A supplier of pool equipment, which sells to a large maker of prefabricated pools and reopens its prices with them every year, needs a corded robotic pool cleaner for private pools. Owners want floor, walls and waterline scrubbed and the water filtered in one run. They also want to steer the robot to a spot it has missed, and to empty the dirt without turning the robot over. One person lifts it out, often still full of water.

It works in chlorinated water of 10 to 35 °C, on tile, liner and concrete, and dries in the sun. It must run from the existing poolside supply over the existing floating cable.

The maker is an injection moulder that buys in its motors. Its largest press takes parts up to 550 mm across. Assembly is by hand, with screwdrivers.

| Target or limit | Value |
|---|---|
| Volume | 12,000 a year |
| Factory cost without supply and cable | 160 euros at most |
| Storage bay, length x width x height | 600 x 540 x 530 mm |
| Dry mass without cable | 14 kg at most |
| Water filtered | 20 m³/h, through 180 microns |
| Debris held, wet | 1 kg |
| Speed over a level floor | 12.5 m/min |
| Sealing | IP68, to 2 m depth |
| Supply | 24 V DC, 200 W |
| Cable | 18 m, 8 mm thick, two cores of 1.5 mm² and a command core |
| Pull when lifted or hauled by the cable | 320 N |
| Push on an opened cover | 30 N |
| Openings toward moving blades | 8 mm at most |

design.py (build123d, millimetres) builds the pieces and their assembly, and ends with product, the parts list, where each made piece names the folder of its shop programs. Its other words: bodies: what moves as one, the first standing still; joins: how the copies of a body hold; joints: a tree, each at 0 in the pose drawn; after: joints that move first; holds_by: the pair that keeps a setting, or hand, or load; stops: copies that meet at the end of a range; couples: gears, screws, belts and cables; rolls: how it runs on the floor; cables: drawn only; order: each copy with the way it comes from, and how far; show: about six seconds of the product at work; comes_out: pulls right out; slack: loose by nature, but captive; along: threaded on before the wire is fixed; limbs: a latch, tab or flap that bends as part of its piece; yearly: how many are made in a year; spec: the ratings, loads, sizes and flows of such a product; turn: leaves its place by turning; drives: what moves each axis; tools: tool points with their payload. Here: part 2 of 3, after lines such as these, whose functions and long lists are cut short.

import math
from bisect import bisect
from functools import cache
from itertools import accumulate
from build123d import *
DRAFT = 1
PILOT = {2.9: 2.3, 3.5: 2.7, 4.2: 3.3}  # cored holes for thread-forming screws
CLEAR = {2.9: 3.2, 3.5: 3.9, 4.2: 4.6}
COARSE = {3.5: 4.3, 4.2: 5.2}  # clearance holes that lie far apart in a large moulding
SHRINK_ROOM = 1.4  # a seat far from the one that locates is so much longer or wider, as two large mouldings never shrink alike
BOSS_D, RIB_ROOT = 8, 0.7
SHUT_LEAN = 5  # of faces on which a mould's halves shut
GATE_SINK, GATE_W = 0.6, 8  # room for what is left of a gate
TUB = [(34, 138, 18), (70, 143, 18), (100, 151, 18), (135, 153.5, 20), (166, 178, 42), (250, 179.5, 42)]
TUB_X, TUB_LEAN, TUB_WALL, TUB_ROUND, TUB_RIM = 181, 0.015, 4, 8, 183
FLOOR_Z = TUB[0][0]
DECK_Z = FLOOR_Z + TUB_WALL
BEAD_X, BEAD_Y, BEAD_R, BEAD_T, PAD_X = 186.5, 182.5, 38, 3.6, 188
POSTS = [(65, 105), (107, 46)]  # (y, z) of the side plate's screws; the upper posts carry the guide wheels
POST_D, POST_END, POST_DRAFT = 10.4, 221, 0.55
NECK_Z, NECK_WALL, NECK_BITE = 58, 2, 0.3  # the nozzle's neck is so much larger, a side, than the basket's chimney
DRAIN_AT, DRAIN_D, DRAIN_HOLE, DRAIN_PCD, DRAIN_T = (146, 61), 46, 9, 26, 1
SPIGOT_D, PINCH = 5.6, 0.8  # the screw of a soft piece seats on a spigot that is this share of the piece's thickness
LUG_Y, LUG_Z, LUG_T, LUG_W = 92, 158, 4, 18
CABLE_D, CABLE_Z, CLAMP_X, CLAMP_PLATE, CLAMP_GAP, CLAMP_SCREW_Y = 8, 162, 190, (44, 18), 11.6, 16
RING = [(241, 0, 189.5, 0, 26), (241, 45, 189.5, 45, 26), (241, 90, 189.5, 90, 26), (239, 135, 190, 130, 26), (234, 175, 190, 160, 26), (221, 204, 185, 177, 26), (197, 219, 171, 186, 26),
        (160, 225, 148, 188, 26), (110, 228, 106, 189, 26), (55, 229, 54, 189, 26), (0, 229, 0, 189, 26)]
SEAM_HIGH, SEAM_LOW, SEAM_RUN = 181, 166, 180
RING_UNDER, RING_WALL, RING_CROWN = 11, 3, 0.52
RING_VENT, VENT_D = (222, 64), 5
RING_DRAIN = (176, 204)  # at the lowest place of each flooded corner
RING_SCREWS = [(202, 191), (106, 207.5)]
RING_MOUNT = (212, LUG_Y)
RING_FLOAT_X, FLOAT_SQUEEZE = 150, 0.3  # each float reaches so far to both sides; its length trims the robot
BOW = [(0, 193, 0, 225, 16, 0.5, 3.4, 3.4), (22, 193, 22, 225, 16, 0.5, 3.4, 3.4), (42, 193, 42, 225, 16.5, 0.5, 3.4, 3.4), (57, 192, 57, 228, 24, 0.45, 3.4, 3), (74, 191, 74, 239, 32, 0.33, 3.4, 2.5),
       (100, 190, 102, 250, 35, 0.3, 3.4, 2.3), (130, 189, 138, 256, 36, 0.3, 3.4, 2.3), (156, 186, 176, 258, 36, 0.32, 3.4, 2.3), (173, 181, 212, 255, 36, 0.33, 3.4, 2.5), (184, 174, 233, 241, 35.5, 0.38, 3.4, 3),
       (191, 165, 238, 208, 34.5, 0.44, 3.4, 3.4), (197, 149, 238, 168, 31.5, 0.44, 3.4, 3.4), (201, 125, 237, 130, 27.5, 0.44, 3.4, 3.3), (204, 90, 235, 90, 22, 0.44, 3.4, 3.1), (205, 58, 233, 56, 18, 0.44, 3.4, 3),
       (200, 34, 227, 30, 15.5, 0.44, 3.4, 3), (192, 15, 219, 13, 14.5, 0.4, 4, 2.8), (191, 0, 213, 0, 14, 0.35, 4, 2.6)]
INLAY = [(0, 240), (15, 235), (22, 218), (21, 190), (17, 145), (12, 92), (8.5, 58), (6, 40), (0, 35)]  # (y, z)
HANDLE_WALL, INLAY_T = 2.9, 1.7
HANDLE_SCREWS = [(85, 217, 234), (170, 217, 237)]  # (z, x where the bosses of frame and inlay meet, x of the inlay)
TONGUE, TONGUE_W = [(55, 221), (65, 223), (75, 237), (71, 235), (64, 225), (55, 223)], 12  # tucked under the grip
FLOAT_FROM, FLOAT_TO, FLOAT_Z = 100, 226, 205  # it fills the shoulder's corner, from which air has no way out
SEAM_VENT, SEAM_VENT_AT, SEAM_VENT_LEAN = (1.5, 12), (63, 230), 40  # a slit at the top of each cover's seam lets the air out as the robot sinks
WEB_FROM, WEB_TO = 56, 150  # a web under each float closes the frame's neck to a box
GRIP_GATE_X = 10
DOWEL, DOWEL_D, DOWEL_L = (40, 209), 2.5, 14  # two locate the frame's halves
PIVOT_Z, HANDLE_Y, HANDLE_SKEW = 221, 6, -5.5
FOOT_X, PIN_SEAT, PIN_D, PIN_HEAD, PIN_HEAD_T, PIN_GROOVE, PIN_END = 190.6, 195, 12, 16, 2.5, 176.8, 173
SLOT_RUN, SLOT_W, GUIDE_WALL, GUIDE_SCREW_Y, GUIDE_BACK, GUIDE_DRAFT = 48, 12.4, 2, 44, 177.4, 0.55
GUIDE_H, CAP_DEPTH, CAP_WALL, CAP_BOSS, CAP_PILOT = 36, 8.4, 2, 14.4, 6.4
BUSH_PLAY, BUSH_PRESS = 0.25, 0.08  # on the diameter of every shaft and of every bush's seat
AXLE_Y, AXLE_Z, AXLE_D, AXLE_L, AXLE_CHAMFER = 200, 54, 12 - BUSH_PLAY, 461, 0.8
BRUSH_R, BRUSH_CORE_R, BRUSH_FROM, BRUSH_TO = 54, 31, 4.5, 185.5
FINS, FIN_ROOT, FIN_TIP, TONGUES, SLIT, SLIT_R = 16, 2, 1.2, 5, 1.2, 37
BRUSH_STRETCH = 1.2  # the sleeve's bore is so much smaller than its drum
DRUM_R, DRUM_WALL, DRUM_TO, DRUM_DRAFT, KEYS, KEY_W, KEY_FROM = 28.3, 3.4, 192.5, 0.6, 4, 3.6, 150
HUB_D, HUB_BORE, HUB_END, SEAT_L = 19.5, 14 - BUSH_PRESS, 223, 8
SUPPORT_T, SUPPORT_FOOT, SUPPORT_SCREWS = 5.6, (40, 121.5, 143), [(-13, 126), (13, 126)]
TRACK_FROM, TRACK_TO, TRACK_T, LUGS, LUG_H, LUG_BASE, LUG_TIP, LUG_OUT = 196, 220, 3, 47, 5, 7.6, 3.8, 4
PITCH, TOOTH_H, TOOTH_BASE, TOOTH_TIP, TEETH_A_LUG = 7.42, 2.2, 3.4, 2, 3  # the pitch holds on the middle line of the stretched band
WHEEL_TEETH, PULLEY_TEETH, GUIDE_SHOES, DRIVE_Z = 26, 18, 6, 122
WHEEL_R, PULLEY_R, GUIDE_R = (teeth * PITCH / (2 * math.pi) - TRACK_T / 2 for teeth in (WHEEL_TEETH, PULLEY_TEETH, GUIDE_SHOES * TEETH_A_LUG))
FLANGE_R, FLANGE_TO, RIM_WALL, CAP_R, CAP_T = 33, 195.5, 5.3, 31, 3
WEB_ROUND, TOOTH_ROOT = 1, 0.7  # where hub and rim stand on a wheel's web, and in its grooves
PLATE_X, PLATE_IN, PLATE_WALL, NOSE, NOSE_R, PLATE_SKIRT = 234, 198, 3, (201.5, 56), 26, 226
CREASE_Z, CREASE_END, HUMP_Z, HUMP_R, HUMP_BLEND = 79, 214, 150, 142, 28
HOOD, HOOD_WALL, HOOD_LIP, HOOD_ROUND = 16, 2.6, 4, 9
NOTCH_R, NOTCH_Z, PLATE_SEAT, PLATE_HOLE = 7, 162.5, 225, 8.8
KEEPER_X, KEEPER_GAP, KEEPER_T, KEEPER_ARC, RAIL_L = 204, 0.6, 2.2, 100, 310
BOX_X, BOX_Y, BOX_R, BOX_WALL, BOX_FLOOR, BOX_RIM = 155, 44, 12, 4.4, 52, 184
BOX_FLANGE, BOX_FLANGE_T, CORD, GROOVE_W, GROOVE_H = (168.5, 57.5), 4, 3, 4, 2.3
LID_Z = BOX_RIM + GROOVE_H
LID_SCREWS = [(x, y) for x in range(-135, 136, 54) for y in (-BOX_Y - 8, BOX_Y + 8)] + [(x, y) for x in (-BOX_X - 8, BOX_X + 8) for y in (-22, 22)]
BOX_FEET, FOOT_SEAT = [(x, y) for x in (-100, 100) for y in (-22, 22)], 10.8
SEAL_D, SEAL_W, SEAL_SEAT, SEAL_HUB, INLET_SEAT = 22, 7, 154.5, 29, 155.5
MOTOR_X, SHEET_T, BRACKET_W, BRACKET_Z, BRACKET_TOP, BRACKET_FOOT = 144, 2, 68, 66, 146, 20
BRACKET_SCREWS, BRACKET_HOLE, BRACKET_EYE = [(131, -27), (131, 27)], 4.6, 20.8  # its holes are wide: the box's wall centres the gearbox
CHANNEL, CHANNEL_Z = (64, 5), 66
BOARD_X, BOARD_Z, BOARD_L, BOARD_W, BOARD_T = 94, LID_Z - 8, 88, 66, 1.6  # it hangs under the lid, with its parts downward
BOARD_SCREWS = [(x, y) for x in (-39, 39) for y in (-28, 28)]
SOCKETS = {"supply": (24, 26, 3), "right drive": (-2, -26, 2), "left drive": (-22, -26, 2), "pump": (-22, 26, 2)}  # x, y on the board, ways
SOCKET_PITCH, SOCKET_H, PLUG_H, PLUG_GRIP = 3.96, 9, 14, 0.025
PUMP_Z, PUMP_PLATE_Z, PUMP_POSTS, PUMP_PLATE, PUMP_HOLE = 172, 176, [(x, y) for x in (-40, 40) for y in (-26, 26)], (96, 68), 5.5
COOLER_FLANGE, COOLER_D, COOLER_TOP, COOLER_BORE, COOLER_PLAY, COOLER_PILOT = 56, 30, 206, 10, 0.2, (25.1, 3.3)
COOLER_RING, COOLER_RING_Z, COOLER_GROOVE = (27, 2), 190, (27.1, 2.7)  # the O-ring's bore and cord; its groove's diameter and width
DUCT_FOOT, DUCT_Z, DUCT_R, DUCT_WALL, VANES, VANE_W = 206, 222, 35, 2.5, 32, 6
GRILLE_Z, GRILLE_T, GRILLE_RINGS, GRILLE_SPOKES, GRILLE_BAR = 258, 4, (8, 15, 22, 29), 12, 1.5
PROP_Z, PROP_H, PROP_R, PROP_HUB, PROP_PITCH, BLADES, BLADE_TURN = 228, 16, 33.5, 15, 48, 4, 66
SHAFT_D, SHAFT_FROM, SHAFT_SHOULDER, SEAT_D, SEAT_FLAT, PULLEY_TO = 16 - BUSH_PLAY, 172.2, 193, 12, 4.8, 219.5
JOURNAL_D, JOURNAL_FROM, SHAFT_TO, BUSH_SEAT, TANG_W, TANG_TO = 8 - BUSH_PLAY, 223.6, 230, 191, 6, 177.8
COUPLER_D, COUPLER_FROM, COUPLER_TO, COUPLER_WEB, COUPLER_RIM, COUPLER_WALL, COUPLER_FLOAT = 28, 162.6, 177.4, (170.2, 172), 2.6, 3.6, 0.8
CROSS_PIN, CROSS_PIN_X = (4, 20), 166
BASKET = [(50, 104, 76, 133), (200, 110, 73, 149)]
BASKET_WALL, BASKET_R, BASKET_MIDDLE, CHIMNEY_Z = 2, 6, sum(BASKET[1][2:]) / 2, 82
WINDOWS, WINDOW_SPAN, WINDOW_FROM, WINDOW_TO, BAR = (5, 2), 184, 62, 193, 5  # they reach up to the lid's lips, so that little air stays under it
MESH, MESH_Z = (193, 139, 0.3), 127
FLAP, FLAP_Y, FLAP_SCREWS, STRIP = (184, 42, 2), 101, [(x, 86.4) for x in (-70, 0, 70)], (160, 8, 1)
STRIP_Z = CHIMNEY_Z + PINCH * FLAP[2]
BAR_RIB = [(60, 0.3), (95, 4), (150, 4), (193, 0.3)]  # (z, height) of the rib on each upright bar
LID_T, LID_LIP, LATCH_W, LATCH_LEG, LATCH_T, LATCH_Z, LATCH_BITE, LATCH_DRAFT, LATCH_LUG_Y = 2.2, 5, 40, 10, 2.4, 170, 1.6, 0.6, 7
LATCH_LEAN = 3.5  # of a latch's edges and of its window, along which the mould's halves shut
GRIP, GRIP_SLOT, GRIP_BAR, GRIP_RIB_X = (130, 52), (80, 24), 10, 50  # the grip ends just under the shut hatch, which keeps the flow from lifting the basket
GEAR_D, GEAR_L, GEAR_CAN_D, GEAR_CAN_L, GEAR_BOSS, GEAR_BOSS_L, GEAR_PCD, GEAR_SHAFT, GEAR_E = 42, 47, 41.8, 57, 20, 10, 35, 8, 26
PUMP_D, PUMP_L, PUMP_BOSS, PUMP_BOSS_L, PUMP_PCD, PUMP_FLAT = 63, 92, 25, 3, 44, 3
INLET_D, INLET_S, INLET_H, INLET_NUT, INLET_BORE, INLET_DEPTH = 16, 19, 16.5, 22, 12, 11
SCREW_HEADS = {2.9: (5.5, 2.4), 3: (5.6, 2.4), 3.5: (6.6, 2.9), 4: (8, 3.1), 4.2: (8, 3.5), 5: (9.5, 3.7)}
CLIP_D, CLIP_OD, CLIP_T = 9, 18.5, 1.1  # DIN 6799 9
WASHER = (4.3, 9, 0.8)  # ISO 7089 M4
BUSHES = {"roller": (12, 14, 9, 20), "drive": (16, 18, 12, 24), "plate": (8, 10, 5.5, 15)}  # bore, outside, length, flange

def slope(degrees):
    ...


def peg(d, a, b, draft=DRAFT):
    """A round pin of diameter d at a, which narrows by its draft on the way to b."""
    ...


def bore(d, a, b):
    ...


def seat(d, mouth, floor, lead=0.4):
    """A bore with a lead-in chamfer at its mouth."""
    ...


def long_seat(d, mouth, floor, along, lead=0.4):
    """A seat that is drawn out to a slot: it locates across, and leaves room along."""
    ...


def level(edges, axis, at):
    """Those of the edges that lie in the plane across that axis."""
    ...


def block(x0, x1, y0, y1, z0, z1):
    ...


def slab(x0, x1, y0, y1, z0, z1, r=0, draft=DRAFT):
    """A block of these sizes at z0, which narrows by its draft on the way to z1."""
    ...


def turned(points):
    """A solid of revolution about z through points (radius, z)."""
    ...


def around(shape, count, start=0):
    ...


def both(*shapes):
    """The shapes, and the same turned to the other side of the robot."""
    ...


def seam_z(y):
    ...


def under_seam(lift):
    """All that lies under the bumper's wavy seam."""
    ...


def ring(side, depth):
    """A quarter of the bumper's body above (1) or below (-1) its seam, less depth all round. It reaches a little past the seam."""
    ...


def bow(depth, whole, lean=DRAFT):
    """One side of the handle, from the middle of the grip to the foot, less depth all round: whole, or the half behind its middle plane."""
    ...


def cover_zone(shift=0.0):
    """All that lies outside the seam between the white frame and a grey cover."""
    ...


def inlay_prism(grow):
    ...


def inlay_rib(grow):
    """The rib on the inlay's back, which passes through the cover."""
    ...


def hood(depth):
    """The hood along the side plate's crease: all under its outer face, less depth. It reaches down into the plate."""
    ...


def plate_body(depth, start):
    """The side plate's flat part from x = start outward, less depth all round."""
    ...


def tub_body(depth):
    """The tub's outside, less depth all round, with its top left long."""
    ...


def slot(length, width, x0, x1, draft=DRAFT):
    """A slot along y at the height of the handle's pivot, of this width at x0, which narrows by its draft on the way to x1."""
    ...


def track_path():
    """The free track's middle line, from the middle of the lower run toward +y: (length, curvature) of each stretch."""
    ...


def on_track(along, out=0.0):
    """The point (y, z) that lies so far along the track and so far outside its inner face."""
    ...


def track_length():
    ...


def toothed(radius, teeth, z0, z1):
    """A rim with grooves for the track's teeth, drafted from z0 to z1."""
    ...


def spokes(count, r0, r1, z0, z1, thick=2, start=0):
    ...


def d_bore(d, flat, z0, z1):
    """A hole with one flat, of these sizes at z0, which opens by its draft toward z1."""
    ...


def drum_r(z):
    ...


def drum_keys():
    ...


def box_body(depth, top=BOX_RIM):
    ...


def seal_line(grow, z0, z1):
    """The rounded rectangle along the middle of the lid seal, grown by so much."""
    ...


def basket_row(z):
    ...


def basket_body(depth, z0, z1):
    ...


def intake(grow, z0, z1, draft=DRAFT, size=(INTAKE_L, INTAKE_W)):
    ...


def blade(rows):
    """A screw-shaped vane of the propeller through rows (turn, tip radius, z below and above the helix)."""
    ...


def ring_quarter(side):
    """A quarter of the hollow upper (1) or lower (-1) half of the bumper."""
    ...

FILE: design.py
def make_bumper_top():
    with BuildPart() as top:
        add(ring_quarter(1))
        spots = [(x, y, seam_z(y)) for x, y in [*RING_SCREWS, RING_MOUNT]]
        add([peg(BOSS_D, (x, y, z + RING[0][4] - 2), (x, y, z - 1), 0.6) for x, y, z in spots])
        add([seat(PILOT[3.5], (x, y, z - 1), (x, y, z + RING[0][4] - 4)) for x, y, z in spots], mode=Mode.SUBTRACT)
        add(bore(VENT_D, (*RING_VENT, 190), (*RING_VENT, 220)), mode=Mode.SUBTRACT)
        mirror(about=Plane.YZ)
        mirror(about=Plane.XZ)
    return top.part


def make_bumper_base():
    with BuildPart() as base:
        add(ring_quarter(-1))
        # Cups for the screw heads and feet on the tub's lugs; each takes a boss of the top
        cups = [(x, y, seam_z(y)) for x, y in RING_SCREWS]
        add([peg(12, (x, y, z - RING_UNDER + 2), (x, y, z)) for x, y, z in cups])
        x, y = RING_MOUNT
        add([peg(d, (x, y, seam_z(y) - RING_UNDER + 2), (x, y, end)) for d, end in ((11, LUG_Z), (12, seam_z(y)))])
        add([peg(7.8, (x, y, z - RING_UNDER - 1), (x, y, z - 4)) for x, y, z in cups], mode=Mode.SUBTRACT)
        for x, y, z in cups + [(x, y, seam_z(y))]:  # the bosses' seats are slots that point at the ring's centre: they centre the top, however each half has shrunk
            add([bore(COARSE[3.5], (x, y, 140), (x, y, z)), long_seat(BOSS_D - 0.3, (x, y, z), (x, y, z - 1), (x, y, 0), 0.3)], mode=Mode.SUBTRACT)
        add(bore(VENT_D, (*RING_DRAIN, 140), (*RING_DRAIN, SEAM_HIGH)), mode=Mode.SUBTRACT)
        mirror(about=Plane.YZ)
        mirror(about=Plane.XZ)
    return base.part


def make_bumper_float():
    """Foam that fills the front or the rear of the bumper between its corners."""
    depth = RING_WALL - FLOAT_SQUEEZE
    with BuildPart() as foam:
        add([ring(1, depth).cut(under_seam(0)), ring(-1, depth) & under_seam(0)])
        add(block(-1, RING_FLOAT_X, 0, 300, 100, 250), mode=Mode.INTERSECT)
        add([peg(12.6, (x, y, seam_z(y)), (x, y, end), -DRAFT) for x, y in RING_SCREWS if x < RING_FLOAT_X for end in (140, 210)], mode=Mode.SUBTRACT)
        mirror(about=Plane.YZ)
    return foam.part


def seam_vent():
    """Half of the slit in the frame's edge, beside a cover."""
    (gap, length), (x, z) = SEAM_VENT, SEAM_VENT_AT
    return slab(-gap, gap, -2 * HANDLE_WALL, 2 * HANDLE_WALL, 0, length / 2, 0, SHUT_LEAN).moved(Pos(x, 0, z) * Rot(0, -SEAM_VENT_LEAN, 0) * Rot(-90, 0, 0))


def make_handle_frame():
    # One of two like halves, which are welded along the handle's middle plane
    with BuildPart() as room:
        add(bow(HANDLE_WALL, False))
        bridges = [slab(meet - 2.5, meet, -z - 8, 8 - z, 0, 40, 0, -0.6).rotate(Axis.X, -90) for z, meet, _ in HANDLE_SCREWS]  # the screws' heads bear on these
        web = slab(WEB_FROM, WEB_TO, 0.35 - FLOAT_Z, 2.15 - FLOAT_Z, 0, 40, 0, -0.6).rotate(Axis.X, -90)
        add(web, mode=Mode.SUBTRACT)
        fillet(room.edges(Select.NEW).filter_by(lambda edge: edge.center().Y > 1), RIB_ROOT)
        add(bridges + [peg(6, (DOWEL[0], 20, DOWEL[1]), (DOWEL[0], -1, DOWEL[1])), slab(185, PIN_SEAT - 0.05, -9, 20, 0, 20, 0, -0.6).rotate(Axis.X, -90)], mode=Mode.SUBTRACT)
    with BuildPart() as frame:
        add(bow(0, False))
        add([room.part, cover_zone(), seam_vent()], mode=Mode.SUBTRACT)
        add(bore(PIN_HEAD + 3, (FOOT_X, 0, 0), (FOOT_X + 3, 0, 0)))
        holes = [hole for z, meet, _ in HANDLE_SCREWS for hole in (bore(8, (170, 0, z), (meet - 2.55, 0, z)), bore(CLEAR[3.5], (meet - 3, 0, z), (meet + 1, 0, z)))]
        add(holes + [seat(DOWEL_D - 0.05, (DOWEL[0], 0, DOWEL[1]), (DOWEL[0], 10, DOWEL[1]), 0.3), bore(PIN_D + 0.1, (185, 0, 0), (PIN_SEAT + 1, 0, 0))], mode=Mode.SUBTRACT)
        add(block(-10, 260, -20, 0, -30, 280), mode=Mode.SUBTRACT)
        mirror(about=Plane.YZ)
        # A pocket in the seam under the grip takes the stub of the other half's gate
        add(block(-GRIP_GATE_X - GATE_W / 2, -GRIP_GATE_X + GATE_W / 2, 0, GATE_SINK, BOW[0][1] - 1, BOW[0][1] + HANDLE_WALL + 1), mode=Mode.SUBTRACT)
    return frame.part


def make_handle_cover():
    """A soft cover. Its tongue hooks under the grip, and the inlay clamps it to the leg."""
    with BuildPart() as cover:
        add(bow(0, True) & cover_zone())
        add(bow(HANDLE_WALL, True), mode=Mode.SUBTRACT)
        add(inlay_prism(0.2).cut(bow(INLAY_T, True)), mode=Mode.SUBTRACT)
        add([inlay_rib(0.5), *(bore(BOSS_D - 0.3, (wall - 6, 0, z), (wall + 2, 0, z)) for z, _, wall in HANDLE_SCREWS)], mode=Mode.SUBTRACT)
        with BuildSketch(Plane.XZ):
            Polygon(*TONGUE, align=None)
        extrude(amount=TONGUE_W / 2, both=True)
    return cover.part


def make_leg_inlay():
    with BuildPart() as inlay:
        add(bow(-0.2, True) & inlay_prism(0))
        add(bow(INLAY_T, True), mode=Mode.SUBTRACT)
        add(block(200, 260, -20, 20, 0, INLAY[-1][1] + GATE_SINK), mode=Mode.SUBTRACT)  # a flat at its tip keeps the gate's stub off the cover
        add(inlay_rib(0) & bow(INLAY_T / 2, True))
        fillet(inlay.edges(Select.NEW).filter_by(lambda edge: edge.length > 10), INLAY_T / 4)
        add([peg(BOSS_D - 0.6, (wall, 0, z), (meet, 0, z), 0.8) for z, meet, wall in HANDLE_SCREWS])
        add([peg(PILOT[3.5] + 0.1, (meet, 0, z), (wall - 1, 0, z), 0.55) for z, meet, wall in HANDLE_SCREWS], mode=Mode.SUBTRACT)
    return inlay.part


def make_handle_float():
    with BuildPart() as foam:
        add(bow(HANDLE_WALL, True))
        add(block(FLOAT_FROM, FLOAT_TO, -50, 50, FLOAT_Z, 280), mode=Mode.INTERSECT)
        fillet(foam.edges().filter_by(GeomType.BSPLINE).group_by(Axis.Z)[0], 1)  # it clears the root of the frame's web
    return foam.part


def pin_profile():
    r, head, top = PIN_D / 2, PIN_HEAD / 2, PIN_SEAT + PIN_HEAD_T
    return [(0, PIN_END), (r - 0.6, PIN_END), (r, PIN_END + 0.6), (r, PIN_SEAT), (head, PIN_SEAT), (head, top - 0.8), (head - 0.8, top), (0, top)]


def make_pivot_pin():
    groove = PIN_GROOVE - CLIP_T - 0.05
    with BuildPart() as pin:
        add(turned(pin_profile()))
        add(turned([(CLIP_D / 2, groove), (PIN_D, groove), (PIN_D, PIN_GROOVE), (CLIP_D / 2, PIN_GROOVE)]), mode=Mode.SUBTRACT)
    return pin.part


def make_slot_guide():
    """Its deep flange is the beam that takes the handle's pull to the ends of the slot."""
    with BuildPart() as guide:
        add([slot(2 * GUIDE_SCREW_Y, SLOT_W + 10, GUIDE_BACK, GUIDE_BACK + 4), slot(SLOT_RUN, GUIDE_H, GUIDE_BACK, GUIDE_BACK + 4)])
        add(tub_body(TUB_WALL), mode=Mode.INTERSECT)  # its flange lies on the leaning cheek
        add(slot(SLOT_RUN, SLOT_W + 2 * GUIDE_WALL, GUIDE_BACK + 1, PAD_X, GUIDE_DRAFT))
        add([bore(CAP_PILOT, (GUIDE_BACK + 1, y, PIVOT_Z), (GUIDE_BACK - 1.2, y, PIVOT_Z)) for y in (-GUIDE_SCREW_Y, GUIDE_SCREW_Y)])
        add([bore(CLEAR[3.5], (GUIDE_BACK - 2, y, PIVOT_Z), (PAD_X, y, PIVOT_Z)) for y in (-GUIDE_SCREW_Y, GUIDE_SCREW_Y)], mode=Mode.SUBTRACT)
        add(slot(SLOT_RUN, SLOT_W, GUIDE_BACK - 1, PAD_X + 1, -0.6), mode=Mode.SUBTRACT)
    return guide.part


def make_guide_cap():
    """It takes the guide's screws and shuts the slot from inside, against the pump's suction."""
    ends, floor = (-GUIDE_SCREW_Y, GUIDE_SCREW_Y), GUIDE_BACK - CAP_DEPTH + CAP_WALL
    with BuildPart() as cap:
        add(slot(2 * GUIDE_SCREW_Y, SLOT_W + 10.6, GUIDE_BACK, GUIDE_BACK - CAP_DEPTH))
        fillet(cap.edges().group_by(Axis.X)[0], 1.5 * CAP_WALL)
        add(slot(2 * GUIDE_SCREW_Y, SLOT_W + 6.6, GUIDE_BACK, floor), mode=Mode.SUBTRACT)
        fillet(level(cap.edges(), Axis.X, floor), CAP_WALL / 2)
        add([boss for y in ends for boss in (peg(BOSS_D + 1, (GUIDE_BACK - CAP_DEPTH + 1, y, PIVOT_Z), (GUIDE_BACK, y, PIVOT_Z)), peg(BOSS_D - 0.6, (GUIDE_BACK - CAP_DEPTH + 1, y, PIVOT_Z), (GUIDE_BACK - CAP_BOSS, y, PIVOT_Z)))])
        fillet(cap.edges(Select.NEW), RIB_ROOT)
        add([hole for y in ends for hole in (bore(CAP_PILOT + 0.3, (GUIDE_BACK, y, PIVOT_Z), (GUIDE_BACK - 1.5, y, PIVOT_Z)), peg(PILOT[3.5] + 0.1, (GUIDE_BACK - 1.5, y, PIVOT_Z), (GUIDE_BACK - CAP_BOSS + 1.6, y, PIVOT_Z), 0.55))], mode=Mode.SUBTRACT)
    return cap.part


def make_clamp_plate():
    """A fork that straddles the cable and holds its plug's flange in the cheek, so that the tub takes every pull."""
    with BuildPart() as plate:
        with BuildSketch():
            RectangleRounded(*CLAMP_PLATE, 4)
            Circle(CLAMP_GAP / 2, mode=Mode.SUBTRACT)
            Rectangle(CLAMP_GAP, CLAMP_PLATE[1], align=(Align.CENTER, Align.MIN), mode=Mode.SUBTRACT)
            with GridLocations(2 * CLAMP_SCREW_Y, 0, 2, 1):
                Circle(CLEAR[3.5] / 2, mode=Mode.SUBTRACT)
        extrude(amount=SHEET_T)
    return plate.part


def hood_plan():
    """The hood's ends lean in, and their inner corners are round."""
    with BuildPart() as plan:
        with BuildSketch() as sketch:
            Polygon((PLATE_IN, 2 - CREASE_END), (245, -CREASE_END - 0.5), (245, CREASE_END + 0.5), (PLATE_IN, CREASE_END - 2), align=None)
            fillet(sketch.vertices().group_by(Axis.X)[0], 8)
        extrude(amount=200)
    return plan.part


def notch(grow):
    """The cable's groove across the top of the hump."""
    ends = []
    for x in (PLATE_IN - 1, PLATE_X + HOOD_LIP + 1):
        r = NOTCH_R + grow + (x - PLATE_X) * slope(0.6)
        ends.append(Wire([Edge.make_three_point_arc((x, -r, NOTCH_Z), (x, 0, NOTCH_Z - r), (x, r, NOTCH_Z)), *Wire.make_polygon([(x, r, NOTCH_Z), (x, r + 1, 180), (x, -r - 1, 180), (x, -r, NOTCH_Z)], close=False).edges()]))
    return Solid.make_loft(ends, ruled=True)


def keeper():
    """An arch close over the track's lugs on the drive pulley: the track can't rise out of its teeth."""
    r, more = PULLEY_R + TRACK_T + LUG_H + KEEPER_GAP, (PLATE_X - KEEPER_X) * slope(0.55)
    with BuildPart() as arch:
        with BuildSketch(Plane.XZ):
            Polygon((r, PLATE_X), (r + more, KEEPER_X), (r + KEEPER_T - more, KEEPER_X), (r + KEEPER_T, PLATE_X), align=None)
        revolve(axis=Axis.Z, revolution_arc=KEEPER_ARC)
    return arch.part.moved(Pos(0, 0, DRIVE_Z) * Plane.YZ.location * Rot(0, 0, 90 - KEEPER_ARC / 2))

def make_side_plate():
    spots, inside = [(way * y, z) for y, z in POSTS for way in (-1, 1)], PLATE_X - PLATE_WALL + 0.5
    with BuildPart() as room:
        add([hood(HOOD_WALL), plate_body(PLATE_WALL, PLATE_SKIRT - 1)])
        add([notch(2), keeper()], mode=Mode.SUBTRACT)
    with BuildPart() as plate:
        add([hood(0) & hood_plan(), plate_body(0, PLATE_SKIRT)])
        add([room.part, notch(0)], mode=Mode.SUBTRACT)
        # Screw cups that take the tub's posts, sockets for the axles and the boss of the outer drive bush
        bosses = [peg(14.6, (inside, y, z), (POST_END - 2, y, z)) for y, z in spots]
        bosses += [peg(18, (inside, y, AXLE_Z), (HUB_END + 1.3, y, AXLE_Z)) for y in (-AXLE_Y, AXLE_Y)] + [peg(16, (inside, 0, DRIVE_Z), (PLATE_SEAT, 0, DRIVE_Z))]
        ribs = [slab(-AXLE_Y + 7.5, AXLE_Y - 7.5, -1, 1, inside, PLATE_SKIRT + 1).moved(Plane.YZ.location).translate((0, 0, AXLE_Z + 3))]
        ribs += [slab(y - 1, y + 1, NOSE[1] - NOSE_R + 2, top, inside, PLATE_SKIRT + 1).moved(Plane.YZ.location) for y, top in ((0, DRIVE_Z - 7), (-POSTS[0][0], POSTS[0][1] - 6), (POSTS[0][0], POSTS[0][1] - 6))]
        add(bosses + ribs)
        fillet(level(plate.edges(Select.NEW), Axis.X, PLATE_X - PLATE_WALL), RIB_ROOT)
        rail = slab(-RAIL_L / 2, RAIL_L / 2, NOSE[1] - NOSE_R + 0.3, NOSE[1] - NOSE_R + PLATE_WALL - 0.1, PLATE_SKIRT + 1, KEEPER_X, 0, 0.55).moved(Plane.YZ.location)  # it backs the track's lower run
        add([rail, keeper() & block(0, PLATE_X - 1, -50, 50, 0, 200)])
        holes = [seat(AXLE_D + 0.15, (HUB_END + 1.3, y, AXLE_Z), (AXLE_L / 2 + 0.3, y, AXLE_Z)) for y in (-AXLE_Y, AXLE_Y)] + [seat(BUSHES["plate"][1] - BUSH_PRESS, (PLATE_SEAT, 0, DRIVE_Z), (PLATE_X - PLATE_WALL, 0, DRIVE_Z))]
        for y, z in spots:
            holes += [peg(PLATE_HOLE + 0.2, (PLATE_X, y, z), (PLATE_SEAT, y, z)), bore(COARSE[4.2], (POST_END, y, z), (PLATE_SEAT, y, z))]
        # The upper posts locate the plate, one in a round socket and one in a slot; the lower ones only carry it
        pilot, clock, *free = [((POST_END - 2, y, z), (POST_END, y, z)) for y, z in spots]
        holes += [seat(POST_D - 0.5, *pilot), long_seat(POST_D - 0.5, *clock, (0, 1, 0)), *(seat(POST_D - 0.5 + SHRINK_ROOM, *ends) for ends in free)]
        add(holes, mode=Mode.SUBTRACT)
    return plate.part


def track_face(out):
    """All inside the line that runs so far outside the track's inner face."""
    edges, done = [], 0
    for length, curve in track_path():
        a, middle, b = (on_track(done + length * share, out) for share in (0, 0.5, 1))
        edges.append(Edge.make_three_point_arc(a, middle, b) if curve else Edge.make_line(a, b))
        done += length
    return Face(Wire(edges))


def make_track():
    """An endless band of TPU, 95 Shore A; x is the robot's y, y its z."""
    length = track_length()
    cleats = [(k * length / LUGS, ((-LUG_BASE, TRACK_T - 0.6), (LUG_BASE, TRACK_T - 0.6), (LUG_TIP + 1.4, TRACK_T + LUG_H - 1), (LUG_TIP - 0.6, TRACK_T + LUG_H), (0.6 - LUG_TIP, TRACK_T + LUG_H), (-LUG_TIP - 1.4, TRACK_T + LUG_H - 1))) for k in range(LUGS)]
    cleats += [(k * length / LUGS / TEETH_A_LUG, ((-TOOTH_BASE, 0.4), (-TOOTH_TIP, -TOOTH_H), (TOOTH_TIP, -TOOTH_H), (TOOTH_BASE, 0.4))) for k in range(LUGS * TEETH_A_LUG)]
    faces = []
    for along, shape in cleats:
        foot = Vector(on_track(along))
        out = Vector(on_track(along, 1)) - foot
        faces.append(Face(Wire.make_polygon([foot + Vector(-out.Y, out.X) * (width / 2) + out * high for width, high in shape])))
    with BuildPart() as track:
        with BuildSketch(Plane.XY.offset(TRACK_FROM)):
            add(track_face(TRACK_T))
            add(track_face(0), mode=Mode.SUBTRACT)
            add(faces)
        extrude(amount=TRACK_TO - TRACK_FROM)
        with BuildSketch(Plane.XY.offset(TRACK_TO)):  # the lugs stand out past the band's outer edge
            add(faces[:LUGS])
            add(track_face(TRACK_T), mode=Mode.SUBTRACT)
        extrude(amount=LUG_OUT)
    return track.part


def make_end_wheel():
    mouth = DRUM_R - DRUM_WALL
    with BuildPart() as wheel:
        add(toothed(WHEEL_R, WHEEL_TEETH, FLANGE_TO, TRACK_TO + 0.3))
        add(peg(2 * (WHEEL_R - RIM_WALL), (0, 0, TRACK_TO + 0.3), (0, 0, FLANGE_TO), 0.7), mode=Mode.SUBTRACT)
        # The inner flange with its collar, and the keyed spigot that turns the drum
        add(turned([(0, FLANGE_TO), (FLANGE_R, FLANGE_TO), (FLANGE_R - 0.2, BRUSH_TO + 0.5), (FLANGE_R - 2.3, BRUSH_TO + 0.5), (FLANGE_R - 2.5, DRUM_TO), (mouth + 0.04, DRUM_TO), (mouth - 0.09, DRUM_TO - 13),
                    (mouth - 0.8, DRUM_TO - 14), (mouth - 2.4, DRUM_TO - 14), (mouth - 2.7, DRUM_TO), (0, DRUM_TO)]))
        add(peg(HUB_D + 0.5, (0, 0, FLANGE_TO), (0, 0, HUB_END), 0.7))
        fillet(level(wheel.edges(), Axis.Z, FLANGE_TO).filter_by(lambda edge: edge.is_closed and edge.radius < WHEEL_R), WEB_ROUND)
        fillet(level(wheel.edges(), Axis.Z, DRUM_TO).filter_by(lambda edge: abs(edge.radius - mouth) > 1), WEB_ROUND)  # the drum's own seat stays sharp
        add(around(slab(mouth - 1, DRUM_R + 0.5, -KEY_W / 2 + 0.1, KEY_W / 2 - 0.1, DRUM_TO, DRUM_TO - 6), KEYS))
        add(spokes(4, HUB_D / 2 - 1, WHEEL_R - RIM_WALL + 1, FLANGE_TO, TRACK_TO - 6, 2, 45))
        fillet(wheel.edges(Select.NEW).filter_by(lambda edge: edge.center().Z < TRACK_TO - 7), RIB_ROOT)
        add([seat(HUB_BORE, (0, 0, HUB_END), (0, 0, HUB_END - SEAT_L)), peg(HUB_BORE + 1, (0, 0, DRUM_TO), (0, 0, HUB_END - SEAT_L))], mode=Mode.SUBTRACT)
        with PolarLocations(16.5, 4):
            add(bore(7, (0, 0, DRUM_TO - 1), (0, 0, FLANGE_TO + 1)), mode=Mode.SUBTRACT)
    return wheel.part


def make_wheel_cap():
    rim, face = WHEEL_R - RIM_WALL, TRACK_TO + 0.3
    with BuildPart() as cap:
        add(turned([(HUB_D / 2 + 1.5, face), (rim - 2.3, face), (rim - 2.1, face - 5), (rim - 0.6, face - 5), (rim - 0.02, face - 4.2), (rim + 0.03, face), (CAP_R, face), (CAP_R, face + CAP_T - 1),
                    (CAP_R - 1, face + CAP_T), (HUB_D / 2 + 1.5, face + CAP_T)]))
        add(block(CAP_R - GATE_SINK, CAP_R, -CAP_R, CAP_R, face, face + CAP_T), mode=Mode.SUBTRACT)  # a flat keeps the gate's stub off the track's lugs
    return cap.part


def make_roller_drum():
    end = BRUSH_FROM + DRUM_WALL
    with BuildPart() as drum:
        add(turned([(HUB_BORE / 2, BRUSH_FROM + 0.4), (HUB_BORE / 2 + 0.4, BRUSH_FROM), (drum_r(BRUSH_FROM) - 1, BRUSH_FROM), (drum_r(BRUSH_FROM + 1), BRUSH_FROM + 1), (DRUM_R, DRUM_TO), (DRUM_R - DRUM_WALL, DRUM_TO), (drum_r(end) - DRUM_WALL, end),
                    (HUB_D / 2, end), (HUB_D / 2 - 0.2, BRUSH_FROM + 11), (HUB_BORE / 2, BRUSH_FROM + 11)]))
        add(drum_keys())
        add(around(slab(DRUM_R - 5, DRUM_R + 2, -KEY_W / 2, KEY_W / 2, DRUM_TO + 0.1, DRUM_TO - 6.3), KEYS), mode=Mode.SUBTRACT)
        with PolarLocations(16.5, 4, 45):
            add(bore(8, (0, 0, BRUSH_FROM - 1), (0, 0, end + 1)), mode=Mode.SUBTRACT)
    return drum.part


def make_brush():
    with BuildPart() as brush:
        with BuildSketch(Plane.XY.offset(BRUSH_FROM)):
            Circle(BRUSH_CORE_R)
            with PolarLocations(0, FINS):
                Polygon((BRUSH_CORE_R - 1, -FIN_ROOT / 2), (BRUSH_R, -FIN_TIP / 2), (BRUSH_R, FIN_TIP / 2), (BRUSH_CORE_R - 1, FIN_ROOT / 2), align=None)
        extrude(amount=BRUSH_TO - BRUSH_FROM)
        slits = [BRUSH_FROM + (BRUSH_TO - BRUSH_FROM) * k / TONGUES for k in range(1, TONGUES)]
        add([turned([(SLIT_R, z - SLIT / 2), (BRUSH_R + 1, z - SLIT / 2), (BRUSH_R + 1, z + SLIT / 2), (SLIT_R, z + SLIT / 2)]) for z in slits], mode=Mode.SUBTRACT)
        add([peg(2 * drum_r(BRUSH_TO) - BRUSH_STRETCH, (0, 0, BRUSH_TO), (0, 0, BRUSH_FROM), DRUM_DRAFT), *drum_keys()], mode=Mode.SUBTRACT)
    return brush.part


def make_axle():
    with BuildPart() as axle:
        Cylinder(AXLE_D / 2, AXLE_L)
        chamfer(axle.edges().filter_by(GeomType.CIRCLE), AXLE_CHAMFER)
    return axle.part


def make_centre_support():
    width, start, end = SUPPORT_FOOT
    with BuildPart() as support:
        with BuildSketch(Plane.YZ):
            Polygon((TUB[0][1] + 1, FLOOR_Z - 3), (end + 8, FLOOR_Z - 3), (AXLE_Y, AXLE_Z - 9), (AXLE_Y, AXLE_Z + 9), (TUB[1][1] + 0.5, TUB[1][0]), align=None)
        extrude(amount=1.8, both=True)
        add(bore(20, (-SUPPORT_T / 2, AXLE_Y, AXLE_Z), (SUPPORT_T / 2, AXLE_Y, AXLE_Z)))
        add(slab(-width / 2, width / 2, start, end, FLOOR_Z, FLOOR_Z - 3, 4))
        add([*(seat(AXLE_D + 0.25, (way * SUPPORT_T / 2, AXLE_Y, AXLE_Z), (0, AXLE_Y, AXLE_Z)) for way in (-1, 1)), *(bore(CLEAR[3.5], (x, y, FLOOR_Z - 4), (x, y, FLOOR_Z)) for x, y in SUPPORT_SCREWS)], mode=Mode.SUBTRACT)
    return support.part


def make_guide_wheel():
    start, end, shoe, ends = TRACK_FROM, POST_END - 2.3, 11, []
    for z in (start, end):
        less, points = (z - start) * slope(0.55), []
        half = [(7.9 - less, -30), (7.9 - less, -11 + 7 * less), (GUIDE_R - 2.8 + less, -5.7 + 3.7 * less), (GUIDE_R - 2.8 + less, -shoe + 3.7 * less), (GUIDE_R - less, -shoe + 3.2 * less), (GUIDE_R - less, 0)]
        for k in range(GUIDE_SHOES):
            points += [Vector(r, 0, z).rotate(Axis.Z, turn + 360 * (k + 0.5) / GUIDE_SHOES) for r, turn in half + [(r, -turn) for r, turn in half[-2:0:-1]]]
        ends.append(Wire.make_polygon(points))
    with BuildPart() as wheel:  # the track's lugs pass between its shoes
        add(Solid.make_loft(ends, ruled=True))
        add([peg(POST_D + 0.1, (0, 0, start), (0, 0, end), POST_DRAFT), peg(POST_D + 0.9, (0, 0, start), (0, 0, start + 1), 45)], mode=Mode.SUBTRACT)
    return wheel.part


def make_drive_pulley():
    with BuildPart() as pulley:
        add(toothed(PULLEY_R, PULLEY_TEETH, FLANGE_TO, PULLEY_TO))
        add(peg(2 * (PULLEY_R - RIM_WALL), (0, 0, PULLEY_TO), (0, 0, FLANGE_TO), 0.7), mode=Mode.SUBTRACT)
        add([bore(2 * PULLEY_R + 8, (0, 0, SHAFT_SHOULDER), (0, 0, FLANGE_TO)), peg(SEAT_D + 6, (0, 0, FLANGE_TO), (0, 0, PULLEY_TO), 0.7)])
        fillet(level(pulley.edges(), Axis.Z, FLANGE_TO).filter_by(lambda edge: not edge.is_closed), TRACK_FROM - FLANGE_TO)  # the teeth's roots are rounded up to the track's edge
        fillet(level(pulley.edges(), Axis.Z, FLANGE_TO).filter_by(lambda edge: edge.is_closed and edge.radius < PULLEY_R), WEB_ROUND)
        add(spokes(6, SEAT_D / 2 + 2, PULLEY_R - RIM_WALL + 1, FLANGE_TO, PULLEY_TO - 2, 2, 30))
        fillet(pulley.edges(Select.NEW).filter_by(lambda edge: edge.center().Z < PULLEY_TO - 3), RIB_ROOT)
        waist = (SHAFT_SHOULDER + PULLEY_TO) / 2
        add([d_bore(SEAT_D + 0.06, SEAT_FLAT + 0.03, waist, end) for end in (SHAFT_SHOULDER, PULLEY_TO)], mode=Mode.SUBTRACT)
    return pulley.part


def make_drive_shaft():
    r, land, journal, groove = SHAFT_D / 2, SEAT_D / 2, JOURNAL_D / 2, PULLEY_TO + 0.1
    with BuildPart() as shaft:
        add(turned([(0, SHAFT_FROM), (r - 0.5, SHAFT_FROM), (r, SHAFT_FROM + 0.5), (r, SHAFT_SHOULDER), (land, SHAFT_SHOULDER), (land, groove), (CLIP_D / 2, groove), (CLIP_D / 2, groove + CLIP_T + 0.1),
                    (land, groove + CLIP_T + 0.1), (land, JOURNAL_FROM - 0.5), (land - 0.5, JOURNAL_FROM), (journal, JOURNAL_FROM), (journal, SHAFT_TO - 0.5), (journal - 0.5, SHAFT_TO), (0, SHAFT_TO)]))
        add(block(SEAT_FLAT, 10, -10, 10, SHAFT_SHOULDER, SHAFT_TO), mode=Mode.SUBTRACT)  # the flat that turns the pulley
        add([block(-10, 10, way * TANG_W / 2, way * 10, SHAFT_FROM, TANG_TO) for way in (-1, 1)], mode=Mode.SUBTRACT)  # the tang that the coupler turns
    return shaft.part


def make_coupler():
    """An Oldham disc. It slides along the gearmotor's cross pin one way and along the drive shaft's tang the other, and so takes up their offset."""
    inside, eye = COUPLER_D / 2 - COUPLER_RIM, GEAR_SHAFT / 2 + COUPLER_FLOAT
    with BuildPart() as coupler:
        add([peg(COUPLER_D, (0, 0, sum(COUPLER_WEB) / 2), (0, 0, end)) for end in (COUPLER_FROM, COUPLER_TO)])
        for face, floor, width, turn in ((COUPLER_FROM, COUPLER_WEB[0], CROSS_PIN[0], 90), (COUPLER_TO, COUPLER_WEB[1], TANG_W, 0)):
            with BuildSketch(Plane.XY.offset(face)):
                Circle(inside)
                Rectangle(COUPLER_D, width + 2 * COUPLER_WALL, rotation=turn, mode=Mode.SUBTRACT)
                if turn:
                    Circle(eye + COUPLER_RIM, mode=Mode.SUBTRACT)
                    Circle(eye)
                Rectangle(2 * inside, width + 0.15, rotation=turn)
            extrude(amount=floor - face, mode=Mode.SUBTRACT)
            add(slab(-inside, inside, -width / 2 - 0.6, width / 2 + 0.6, face, face + math.copysign(0.6, floor - face), 0, 45).rotate(Axis.Z, turn), mode=Mode.SUBTRACT)  # lead-in
    return coupler.part


def make_motor_box():
    floor, under = BOX_FLOOR + BOX_WALL, BOX_RIM - BOX_FLANGE_T
    with BuildPart() as box:
        add(box_body(0))
        add(slab(-BOX_FLANGE[0], BOX_FLANGE[0], -BOX_FLANGE[1], BOX_FLANGE[1], BOX_RIM, under, BOX_R + 4))
        fillet(level(box.edges(Select.NEW), Axis.Z, under), BOX_FLANGE_T / 3)
        add([seal_line(GROOVE_W, BOX_RIM - 1, LID_Z), *(peg(BOSS_D + 1, (x, y, BOX_RIM - 1), (x, y, LID_Z)) for x, y in LID_SCREWS)])
        fillet(level(box.edges(Select.NEW), Axis.Z, BOX_RIM), RIB_ROOT)
        add([peg(BOSS_D, (x, y, under + 1), (x, y, under - 9)) for x, y in LID_SCREWS])
        fillet(box.edges(Select.NEW), RIB_ROOT)
        add(both(peg(SEAL_HUB, (BOX_X - 3, 0, DRIVE_Z), (SEAL_SEAT + SEAL_W + 0.5, 0, DRIVE_Z))) + [peg(26, (BOX_X - 2, 0, CABLE_Z), (INLET_SEAT, 0, CABLE_Z))])
        add([peg(11, (x, y, BOX_FLOOR + 1), (x, y, DECK_Z)) for x, y in BOX_FEET])
        fillet(box.edges(Select.NEW), RIB_ROOT)
        groove = seal_line(GROOVE_W / 2, BOX_RIM, LID_Z + 1).cut(seal_line(-GROOVE_W / 2, BOX_RIM - 1, LID_Z + 2))
        add([box_body(BOX_WALL, LID_Z + 1), groove.fillet(RIB_ROOT, groove.edges().group_by(Axis.Z)[0])], mode=Mode.SUBTRACT)
        bosses = [(way * x, y) for x, y in BRACKET_SCREWS for way in (-1, 1)]
        add([peg(BOSS_D, (x, y, floor - 1), (x, y, BRACKET_Z)) for x, y in bosses])
        fillet(box.edges(Select.NEW), RIB_ROOT)
        add(both(slab(-CHANNEL[0] / 2, CHANNEL[0] / 2, CHANNEL[1] / 2, CHANNEL[1] / 2 + 2.4, floor - 1, CHANNEL_Z)))  # the left gearmotor's leads lie between these, under the pump motor
        holes = [seat(PILOT[3.5], (x, y, BRACKET_Z), (x, y, floor - 1.5)) for x, y in bosses] + [seat(PILOT[3.5], (x, y, LID_Z), (x, y, under - 10)) for x, y in LID_SCREWS]
        holes += [seat(PILOT[4.2], (x, y, DECK_Z), (x, y, BOX_FLOOR + 1)) for x, y in BOX_FEET] + [bore(INLET_D + 0.2, (BOX_X - 8, 0, CABLE_Z), (BOX_X + 2, 0, CABLE_Z))]
        # One stepped pin forms the pilot for the gearbox's nose and the seat of its seal
        seal_bore = turned([(0, BOX_X - 8), (GEAR_BOSS / 2 + 0.05, BOX_X - 8), (GEAR_BOSS / 2 + 0.05, SEAL_SEAT), (SEAL_D / 2, SEAL_SEAT), (SEAL_D / 2, SEAL_SEAT + SEAL_W - 0.3), (SEAL_D / 2 + 0.6, SEAL_SEAT + SEAL_W + 1), (0, SEAL_SEAT + SEAL_W + 1)])
        add(holes + both(seal_bore.moved(Location((0, 0, DRIVE_Z), (0, 90, 0)))), mode=Mode.SUBTRACT)
    return box.part


def make_box_lid():
    top, (x, y), collar = LID_Z + BOX_WALL, BOX_FLANGE, COOLER_D + 7
    board = [(BOARD_X + bx, by) for bx, by in BOARD_SCREWS]
    with BuildPart() as lid:
        add([slab(-x, x, -y, y, LID_Z, top, BOX_R + 4), peg(collar, (0, 0, top - 1), (0, 0, top + 2.5))])
        add(seal_line(-BOX_WALL - 0.4, LID_Z, LID_Z - 3).cut(seal_line(-BOX_WALL - 2.6, LID_Z + 1, LID_Z - 4)))  # a lip centres it in the box
        add([post for px, py in PUMP_POSTS for post in (peg(BOSS_D + 1, (px, py, top - 1), (px, py, DUCT_FOOT)), peg(BOSS_D, (px, py, LID_Z + 1), (px, py, PUMP_PLATE_Z + SHEET_T)))])
        add([peg(BOSS_D - 1.2, (px, py, LID_Z + 1), (px, py, BOARD_Z)) for px, py in board])
        add([slab(at - 1.3, at + 1.3, 3 - y, y - 3, top - 1, top + 7) for at in (-108, -60, 60, 108)] + both(slab(collar / 2 + 3, x - 6, -1.3, 1.3, top - 1, top + 6)))
        add(spokes(VANES, DUCT_R, DUCT_R + VANE_W, top - 1, DUCT_Z - 0.5))  # vanes 5.5 apart keep fingers from the duct's inlet
        holes = [hole for px, py in PUMP_POSTS for hole in (seat(PILOT[3.5], (px, py, PUMP_PLATE_Z + SHEET_T), (px, py, top)), seat(PILOT[3.5], (px, py, DUCT_FOOT), (px, py, top + 3)))]
        holes += [seat(COOLER_D + COOLER_PLAY, (0, 0, LID_Z), (0, 0, top + 3), 1), *(seat(PILOT[2.9], (px, py, BOARD_Z), (px, py, LID_Z + 1)) for px, py in board)]
        add(holes + [bore(CLEAR[3.5], (px, py, LID_Z - 1), (px, py, top + 1)) for px, py in LID_SCREWS], mode=Mode.SUBTRACT)
    return lid.part


def make_pump_cooler():
    """It centres the shaft's seal on the motor's boss, and leads the motor's heat through the lid into the pumped water."""
    nose, flange, boss, hole, seal = COOLER_D / 2, COOLER_FLANGE / 2, COOLER_PILOT[0] / 2, COOLER_BORE / 2, SEAL_D / 2
    pilot, shoulder, (groove_d, groove_w) = PUMP_Z + COOLER_PILOT[1], COOLER_TOP - SEAL_W, COOLER_GROOVE
    with BuildPart() as cooler:
        add(turned([(boss + 0.5, PUMP_Z), (flange, PUMP_Z), (flange, PUMP_PLATE_Z), (nose, PUMP_PLATE_Z), (nose, COOLER_TOP - 1), (nose - 1, COOLER_TOP), (seal + 0.5, COOLER_TOP), (seal, COOLER_TOP - 0.5),
                    (seal, shoulder), (hole, shoulder), (hole, pilot), (boss, pilot), (boss, PUMP_Z + 0.5)]))
        with BuildSketch(Plane.XZ):
            with Locations((groove_d / 2, COOLER_RING_Z)):
                Rectangle(nose, groove_w, align=(Align.MIN, Align.CENTER))
        revolve(axis=Axis.Z, mode=Mode.SUBTRACT)
        with Locations((0, 0, PUMP_PLATE_Z)), PolarLocations(PUMP_PCD / 2, 4, 45):
            Hole(PUMP_HOLE / 2)
    return cooler.part


def make_motor_bracket():
    with BuildPart() as bracket:
        with BuildSketch(Plane.XZ) as side:
            Polygon((MOTOR_X - BRACKET_FOOT, BRACKET_Z), (MOTOR_X + SHEET_T, BRACKET_Z), (MOTOR_X + SHEET_T, BRACKET_TOP), (MOTOR_X, BRACKET_TOP), (MOTOR_X, BRACKET_Z + SHEET_T), (MOTOR_X - BRACKET_FOOT, BRACKET_Z + SHEET_T), align=None)
            fillet(side.vertices().sort_by_distance((MOTOR_X, BRACKET_Z + SHEET_T, 0))[0], SHEET_T)
            fillet(side.vertices().sort_by_distance((MOTOR_X + SHEET_T, BRACKET_Z, 0))[0], 2 * SHEET_T)
        extrude(amount=BRACKET_W / 2, both=True)
        with BuildSketch(Plane.YZ.offset(MOTOR_X)):
            with Locations((0, DRIVE_Z)):
                Circle(BRACKET_EYE / 2)
                with PolarLocations(GEAR_PCD / 2, 4, 45):
                    Circle(BRACKET_HOLE / 2)
        extrude(amount=SHEET_T, mode=Mode.SUBTRACT)
        add([bore(BRACKET_HOLE, (x, y, BRACKET_Z), (x, y, BRACKET_Z + SHEET_T)) for x, y in BRACKET_SCREWS], mode=Mode.SUBTRACT)
    return bracket.part


def make_pump_plate():
    with BuildPart() as plate:
        with BuildSketch():
            RectangleRounded(*PUMP_PLATE, 6)
            Circle(COOLER_D / 2 + COOLER_PLAY, mode=Mode.SUBTRACT)
            with PolarLocations(PUMP_PCD / 2, 4, 45):
                Circle(PUMP_HOLE / 2, mode=Mode.SUBTRACT)
            with Locations(*PUMP_POSTS):
                Circle(CLEAR[3.5] / 2, mode=Mode.SUBTRACT)
        extrude(amount=SHEET_T)
    return plate.part


def make_propeller():
    rows = [(BLADE_TURN * share, PROP_R * tip, -t, t) for share, tip, t in ((-0.5, 0.8, 0.6), (-0.33, 0.97, 1.1), (-0.17, 1, 1.3), (0, 1, 1.4), (0.17, 1, 1.3), (0.33, 0.97, 1.1), (0.5, 0.8, 0.6))]
    with BuildPart() as propeller:
        add([peg(PROP_HUB, (0, 0, PROP_Z + PROP_H / 2), (0, 0, end)) for end in (PROP_Z, PROP_Z + PROP_H)])
        add(around(blade(rows), BLADES))
        add(d_bore(GEAR_SHAFT + 0.02, PUMP_FLAT + 0.01, PROP_Z + PROP_H - 3, PROP_Z), mode=Mode.SUBTRACT)
        add(bore(4.3, (0, 0, PROP_Z), (0, 0, PROP_Z + PROP_H)), mode=Mode.SUBTRACT)
    return propeller.part


def make_duct():
    outer, low = DUCT_R + DUCT_WALL, GRILLE_Z - GRILLE_T
    with BuildPart() as duct:
        add(turned([(DUCT_R + 2, DUCT_Z), (outer + 2, DUCT_Z), (outer + 0.4, DUCT_Z + 5), (outer, GRILLE_Z), (DUCT_R, GRILLE_Z), (DUCT_R + 0.4, DUCT_Z + 5)]))
        with BuildSketch(Plane.XY.offset(low)):  # the grille, with no opening wider than 5.5
            for r in GRILLE_RINGS[::-1]:
                Circle(r + GRILLE_BAR / 2)
                Circle(r - GRILLE_BAR / 2, mode=Mode.SUBTRACT)
            with PolarLocations((DUCT_R + 1 + GRILLE_RINGS[0]) / 2, GRILLE_SPOKES):
                Rectangle(DUCT_R + 1 - GRILLE_RINGS[0], GRILLE_BAR)
            with PolarLocations(0, 2, 0, 180):
                Rectangle(2 * GRILLE_RINGS[0], GRILLE_BAR)
        extrude(amount=GRILLE_T)
        with BuildSketch(Plane.XY.offset(DUCT_Z)):  # ears, whose legs stand on the lid's posts
            for x, y in PUMP_POSTS:
                SlotCenterPoint((x * 0.9, y * 0.9), (x, y), 12)
            Circle(DUCT_R + 2.5, mode=Mode.SUBTRACT)
        extrude(amount=3)
        add([peg(11.8, (x, y, DUCT_Z), (x, y, DUCT_FOOT)) for x, y in PUMP_POSTS])
        add([hole for x, y in PUMP_POSTS for hole in (peg(7.8, (x, y, DUCT_Z + 3), (x, y, DUCT_FOOT + 3)), bore(CLEAR[3.5], (x, y, DUCT_FOOT), (x, y, DUCT_FOOT + 3)))], mode=Mode.SUBTRACT)
    return duct.part


def make_basket():
    low, (top, x, *_) = BASKET[0][0], BASKET[1]
    wide, high = (WINDOW_SPAN + BAR) / WINDOWS[0], (WINDOW_TO - WINDOW_FROM + BAR) / WINDOWS[1]
    chimney = NECK_WALL - NECK_BITE - (low - FLOOR_Z) * slope(DRAFT)
    with BuildPart() as basket:
        add(basket_body(0, low, top))
        reach = x + 0.3 + LATCH_BITE + 2 * (top - LATCH_Z) * slope(LATCH_DRAFT)  # two lugs at each end, under which the lid's latch clicks
        lugs = [slab(x - 3, reach, y - 1.1, y + 1.1, top, LATCH_Z + 0.2, 0, LATCH_DRAFT) for y in (BASKET_MIDDLE - LATCH_LUG_Y, BASKET_MIDDLE + LATCH_LUG_Y)]
        add(lugs + [lug.mirror(Plane.YZ) for lug in lugs])
        add(basket_body(BASKET_WALL, low + BASKET_WALL, top + 1), mode=Mode.SUBTRACT)
        with BuildSketch(Plane.XZ):  # windows for the mesh
            with Locations((0, (WINDOW_FROM + WINDOW_TO) / 2)), GridLocations(wide, high, *WINDOWS):
                RectangleRounded(wide - BAR, high - BAR, 3)
        extrude(amount=-200, mode=Mode.SUBTRACT)
        for wall, way in ((1, -1), (2, 1)):  # ribs keep the long walls from bulging
            rows = [(z, basket_row(z)[wall] - way, basket_row(z)[wall] + way * rise) for z, rise in BAR_RIB]
            rib = Solid.make_loft([Wire.make_polygon([(-1, root, z), (1, root, z), (0.8, tip, z), (-0.8, tip, z)]) for z, root, tip in rows], ruled=True)
            with GridLocations(wide, 0, WINDOWS[0] - 1, 1):
                add(rib)
        add([intake(chimney + BASKET_WALL, low + 1, CHIMNEY_Z), *(slab(x - 3.4, x + 3.4, y - 3.4, y + 7, low + 1, CHIMNEY_Z, 3, 0.7) for x, y in FLAP_SCREWS)])
        add([bore(SPIGOT_D - 0.6, (x, y, CHIMNEY_Z), (x, y, STRIP_Z)) for x, y in FLAP_SCREWS])
        add([intake(chimney, low, CHIMNEY_Z + 1), intake(chimney + 1, low, low + 1.2, 45), *(seat(PILOT[2.9], (x, y, STRIP_Z), (x, y, CHIMNEY_Z - 10), 0.3) for x, y in FLAP_SCREWS)], mode=Mode.SUBTRACT)
        add([peg(3.8, (x, y, low), (x, y, CHIMNEY_Z - 12)) for x, y in FLAP_SCREWS], mode=Mode.SUBTRACT)
    return basket.part


def latch_line():
    """The inner face of a latch of the basket's lid, as (x, z) from its root to the tip of its finger tab."""
    top, x = BASKET[1][0], BASKET[1][1] + 0.3
    foot = x + (top - LATCH_Z + 3) * slope(LATCH_DRAFT)
    return [(x, top), (foot, LATCH_Z - 3), (foot + 3.8, LATCH_Z - 11)]


def latch_plan():
    """Between these faces the latches widen toward their roots."""
    return slab(-150, 150, BASKET_MIDDLE - LATCH_W / 2, BASKET_MIDDLE + LATCH_W / 2, LATCH_Z - 12, BASKET[1][0] + 5, 0, -LATCH_LEAN)


def latch_window():
    top, x = BASKET[1][:2]
    return slab(x + 0.5, x + 9, BASKET_MIDDLE + LATCH_LEG - LATCH_W / 2, BASKET_MIDDLE - LATCH_LEG + LATCH_W / 2, LATCH_Z, top + 5, 0, -LATCH_LEAN)


def make_basket_lid():
    top, x, y0, y1 = BASKET[1]
    middle, edge = BASKET_MIDDLE, (y1 - y0) / 2 + 0.2
    with BuildPart() as lid:
        add(slab(-x, x, middle - edge - BASKET_WALL, middle + edge + BASKET_WALL, top, top + LID_T, BASKET_R))
        # The basket's rim stands in a groove between an inner and an outer lip, which holds its long walls straight
        add(basket_body(BASKET_WALL + 0.2, top - 3, top).cut(block(-x + 4.2, x - 4.2, y0 + 4.2, y1 - 4.4, top - 4, top + 1)))
        with BuildSketch(Plane((0, middle, top), (0, 1, 0), (1, 0, 0))):
            Polygon((edge, 0), (edge + 0.1, 2 - LID_LIP), (edge + 1.1, -LID_LIP), (edge + BASKET_WALL - 0.1, -LID_LIP), (edge + BASKET_WALL, 0), align=None)
            mirror(about=Plane.YZ)
        extrude(amount=x - BASKET_R, both=True)
        # A latch at each end: two legs and a bar that hooks under the lugs. A finger pulls its tab outward to open the basket
        root, knee, tip = latch_line()
        with BuildSketch(Plane.XZ.offset(-middle)):
            Polygon((x - 1, top), root, knee, tip, (tip[0] + LATCH_T - 0.3, tip[1] + 0.8), (knee[0] + LATCH_T, knee[1] + 0.5), (root[0] + LATCH_T, top + LID_T), (x - 1, top + LID_T), align=None)
            mirror(about=Plane.YZ)
        add(extrude(amount=LATCH_W, both=True, mode=Mode.PRIVATE) & latch_plan())
        add([latch_window(), latch_window().mirror(Plane.YZ)], mode=Mode.SUBTRACT)
        with BuildSketch(Plane.XZ.offset(-middle)):  # the grip
            with Locations((0, top + 2 + GRIP[1] / 2)):
                Trapezoid(GRIP[0], GRIP[1], 70)
            with Locations((0, top + 2 + GRIP[1] - GRIP_BAR - GRIP_SLOT[1] / 2)):
                SlotOverall(*GRIP_SLOT, mode=Mode.SUBTRACT)
        extrude(amount=1.3, both=True)
        for x in (-GRIP_RIB_X, GRIP_RIB_X):  # ribs keep the loaded lid flat
            rows = [(y0 + 2, 0.6, top + 3.5), (middle, 1, top + 14), (y1 - 2, 0.6, top + 3.5)]
            add(Solid.make_loft([Wire.make_polygon([(x - w, y, top + 1), (x + w, y, top + 1), (x + w, y, z), (x - w, y, z)]) for y, w, z in rows], ruled=True))
    return lid.part


def make_mesh():
    with BuildPart() as mesh:
        with BuildSketch():
            RectangleRounded(*MESH[:2], 3)
        extrude(amount=MESH[2])
    return mesh.part


def make_intake_flap():
    with BuildPart() as flap:
        with BuildSketch():
            RectangleRounded(*FLAP[:2], 4)
            with Locations(*[(x, y - FLAP_Y) for x, y in FLAP_SCREWS]):
                Circle(SPIGOT_D / 2 - 0.3, mode=Mode.SUBTRACT)
        extrude(amount=FLAP[2])
    return flap.part


def make_flap_strip():
    with BuildPart() as strip:
        with BuildSketch():
            RectangleRounded(*STRIP[:2], 1.5)
            with Locations(*[(x, 0) for x, _ in FLAP_SCREWS]):
                Circle(CLEAR[2.9] / 2, mode=Mode.SUBTRACT)
        extrude(amount=STRIP[2])
    return strip.part


def make_drain_flap():
    with BuildPart() as flap:
        with BuildSketch():
            Circle(DRAIN_D / 2)
            Circle(SPIGOT_D / 2, mode=Mode.SUBTRACT)
        extrude(amount=DRAIN_T)
    return flap.part


def make_control_board():
    with BuildPart() as board:
        with BuildSketch():
            RectangleRounded(BOARD_L, BOARD_W, 3)
            with Locations(*BOARD_SCREWS):
                Circle(CLEAR[2.9] / 2, mode=Mode.SUBTRACT)
            for x, y, ways in SOCKETS.values():
                with Locations((x, y)), GridLocations(SOCKET_PITCH, 0, ways, 1):
                    Circle(0.85, mode=Mode.SUBTRACT)
        extrude(amount=BOARD_T)
    return board.part


@cache
def make_screw(d, length, tapping=True):
    """A pan head screw with a cross recess."""
    (head, high), r = SCREW_HEADS[d], d / 2
    tip = [(0.2 * r, -length), (r, 0.8 * d - length)] if tapping else [(0.77 * r, -length), (r, 0.12 * d - length)]
    with BuildPart() as screw:
        add(turned([(0, -length), *tip, (r, 0), (head / 2, 0), (head / 2, 0.55 * high), (0.43 * head, 0.82 * high), (0.32 * head, high), (0, high)]))
        with Locations((0, 0, high)), PolarLocations(0, 2, 0, 180):
            Box(0.55 * head, 0.13 * head, high, mode=Mode.SUBTRACT)
    return screw.part

def make_clip():
    with BuildPart() as clip:
        with BuildSketch():
            Circle(CLIP_OD / 2)
            Circle(CLIP_D / 2, mode=Mode.SUBTRACT)
            Polygon((0, -0.42 * CLIP_D), (CLIP_D / 3, -0.42 * CLIP_D), (CLIP_OD / 2, -0.6 * CLIP_D), (CLIP_OD / 2, 0.6 * CLIP_D), (CLIP_D / 3, 0.42 * CLIP_D), (0, 0.42 * CLIP_D), align=None, mode=Mode.SUBTRACT)
        extrude(amount=CLIP_T)
    return clip.part


def make_pin(d, length, lead=0.3):
    with BuildPart() as pin:
        add(bore(d, (0, 0, 0), (0, 0, length)))
        chamfer(pin.edges().filter_by(GeomType.CIRCLE), lead)
    return pin.part


def make_washer():
    with BuildPart() as washer:
        with BuildSketch():
            Circle(WASHER[1] / 2)
            Circle(WASHER[0] / 2, mode=Mode.SUBTRACT)
        extrude(amount=WASHER[2])
    return washer.part


def make_bush(kind):
    d, outside, length, flange = BUSHES[kind]
    with BuildPart() as bush:
        add(turned([(d / 2, 1 - length), (outside / 2 - 0.45, 1 - length), (outside / 2, 1.8 - length), (outside / 2, 0), (flange / 2, 0), (flange / 2, 1), (d / 2 + 0.3, 1), (d / 2, 0.7)]))
    return bush.part
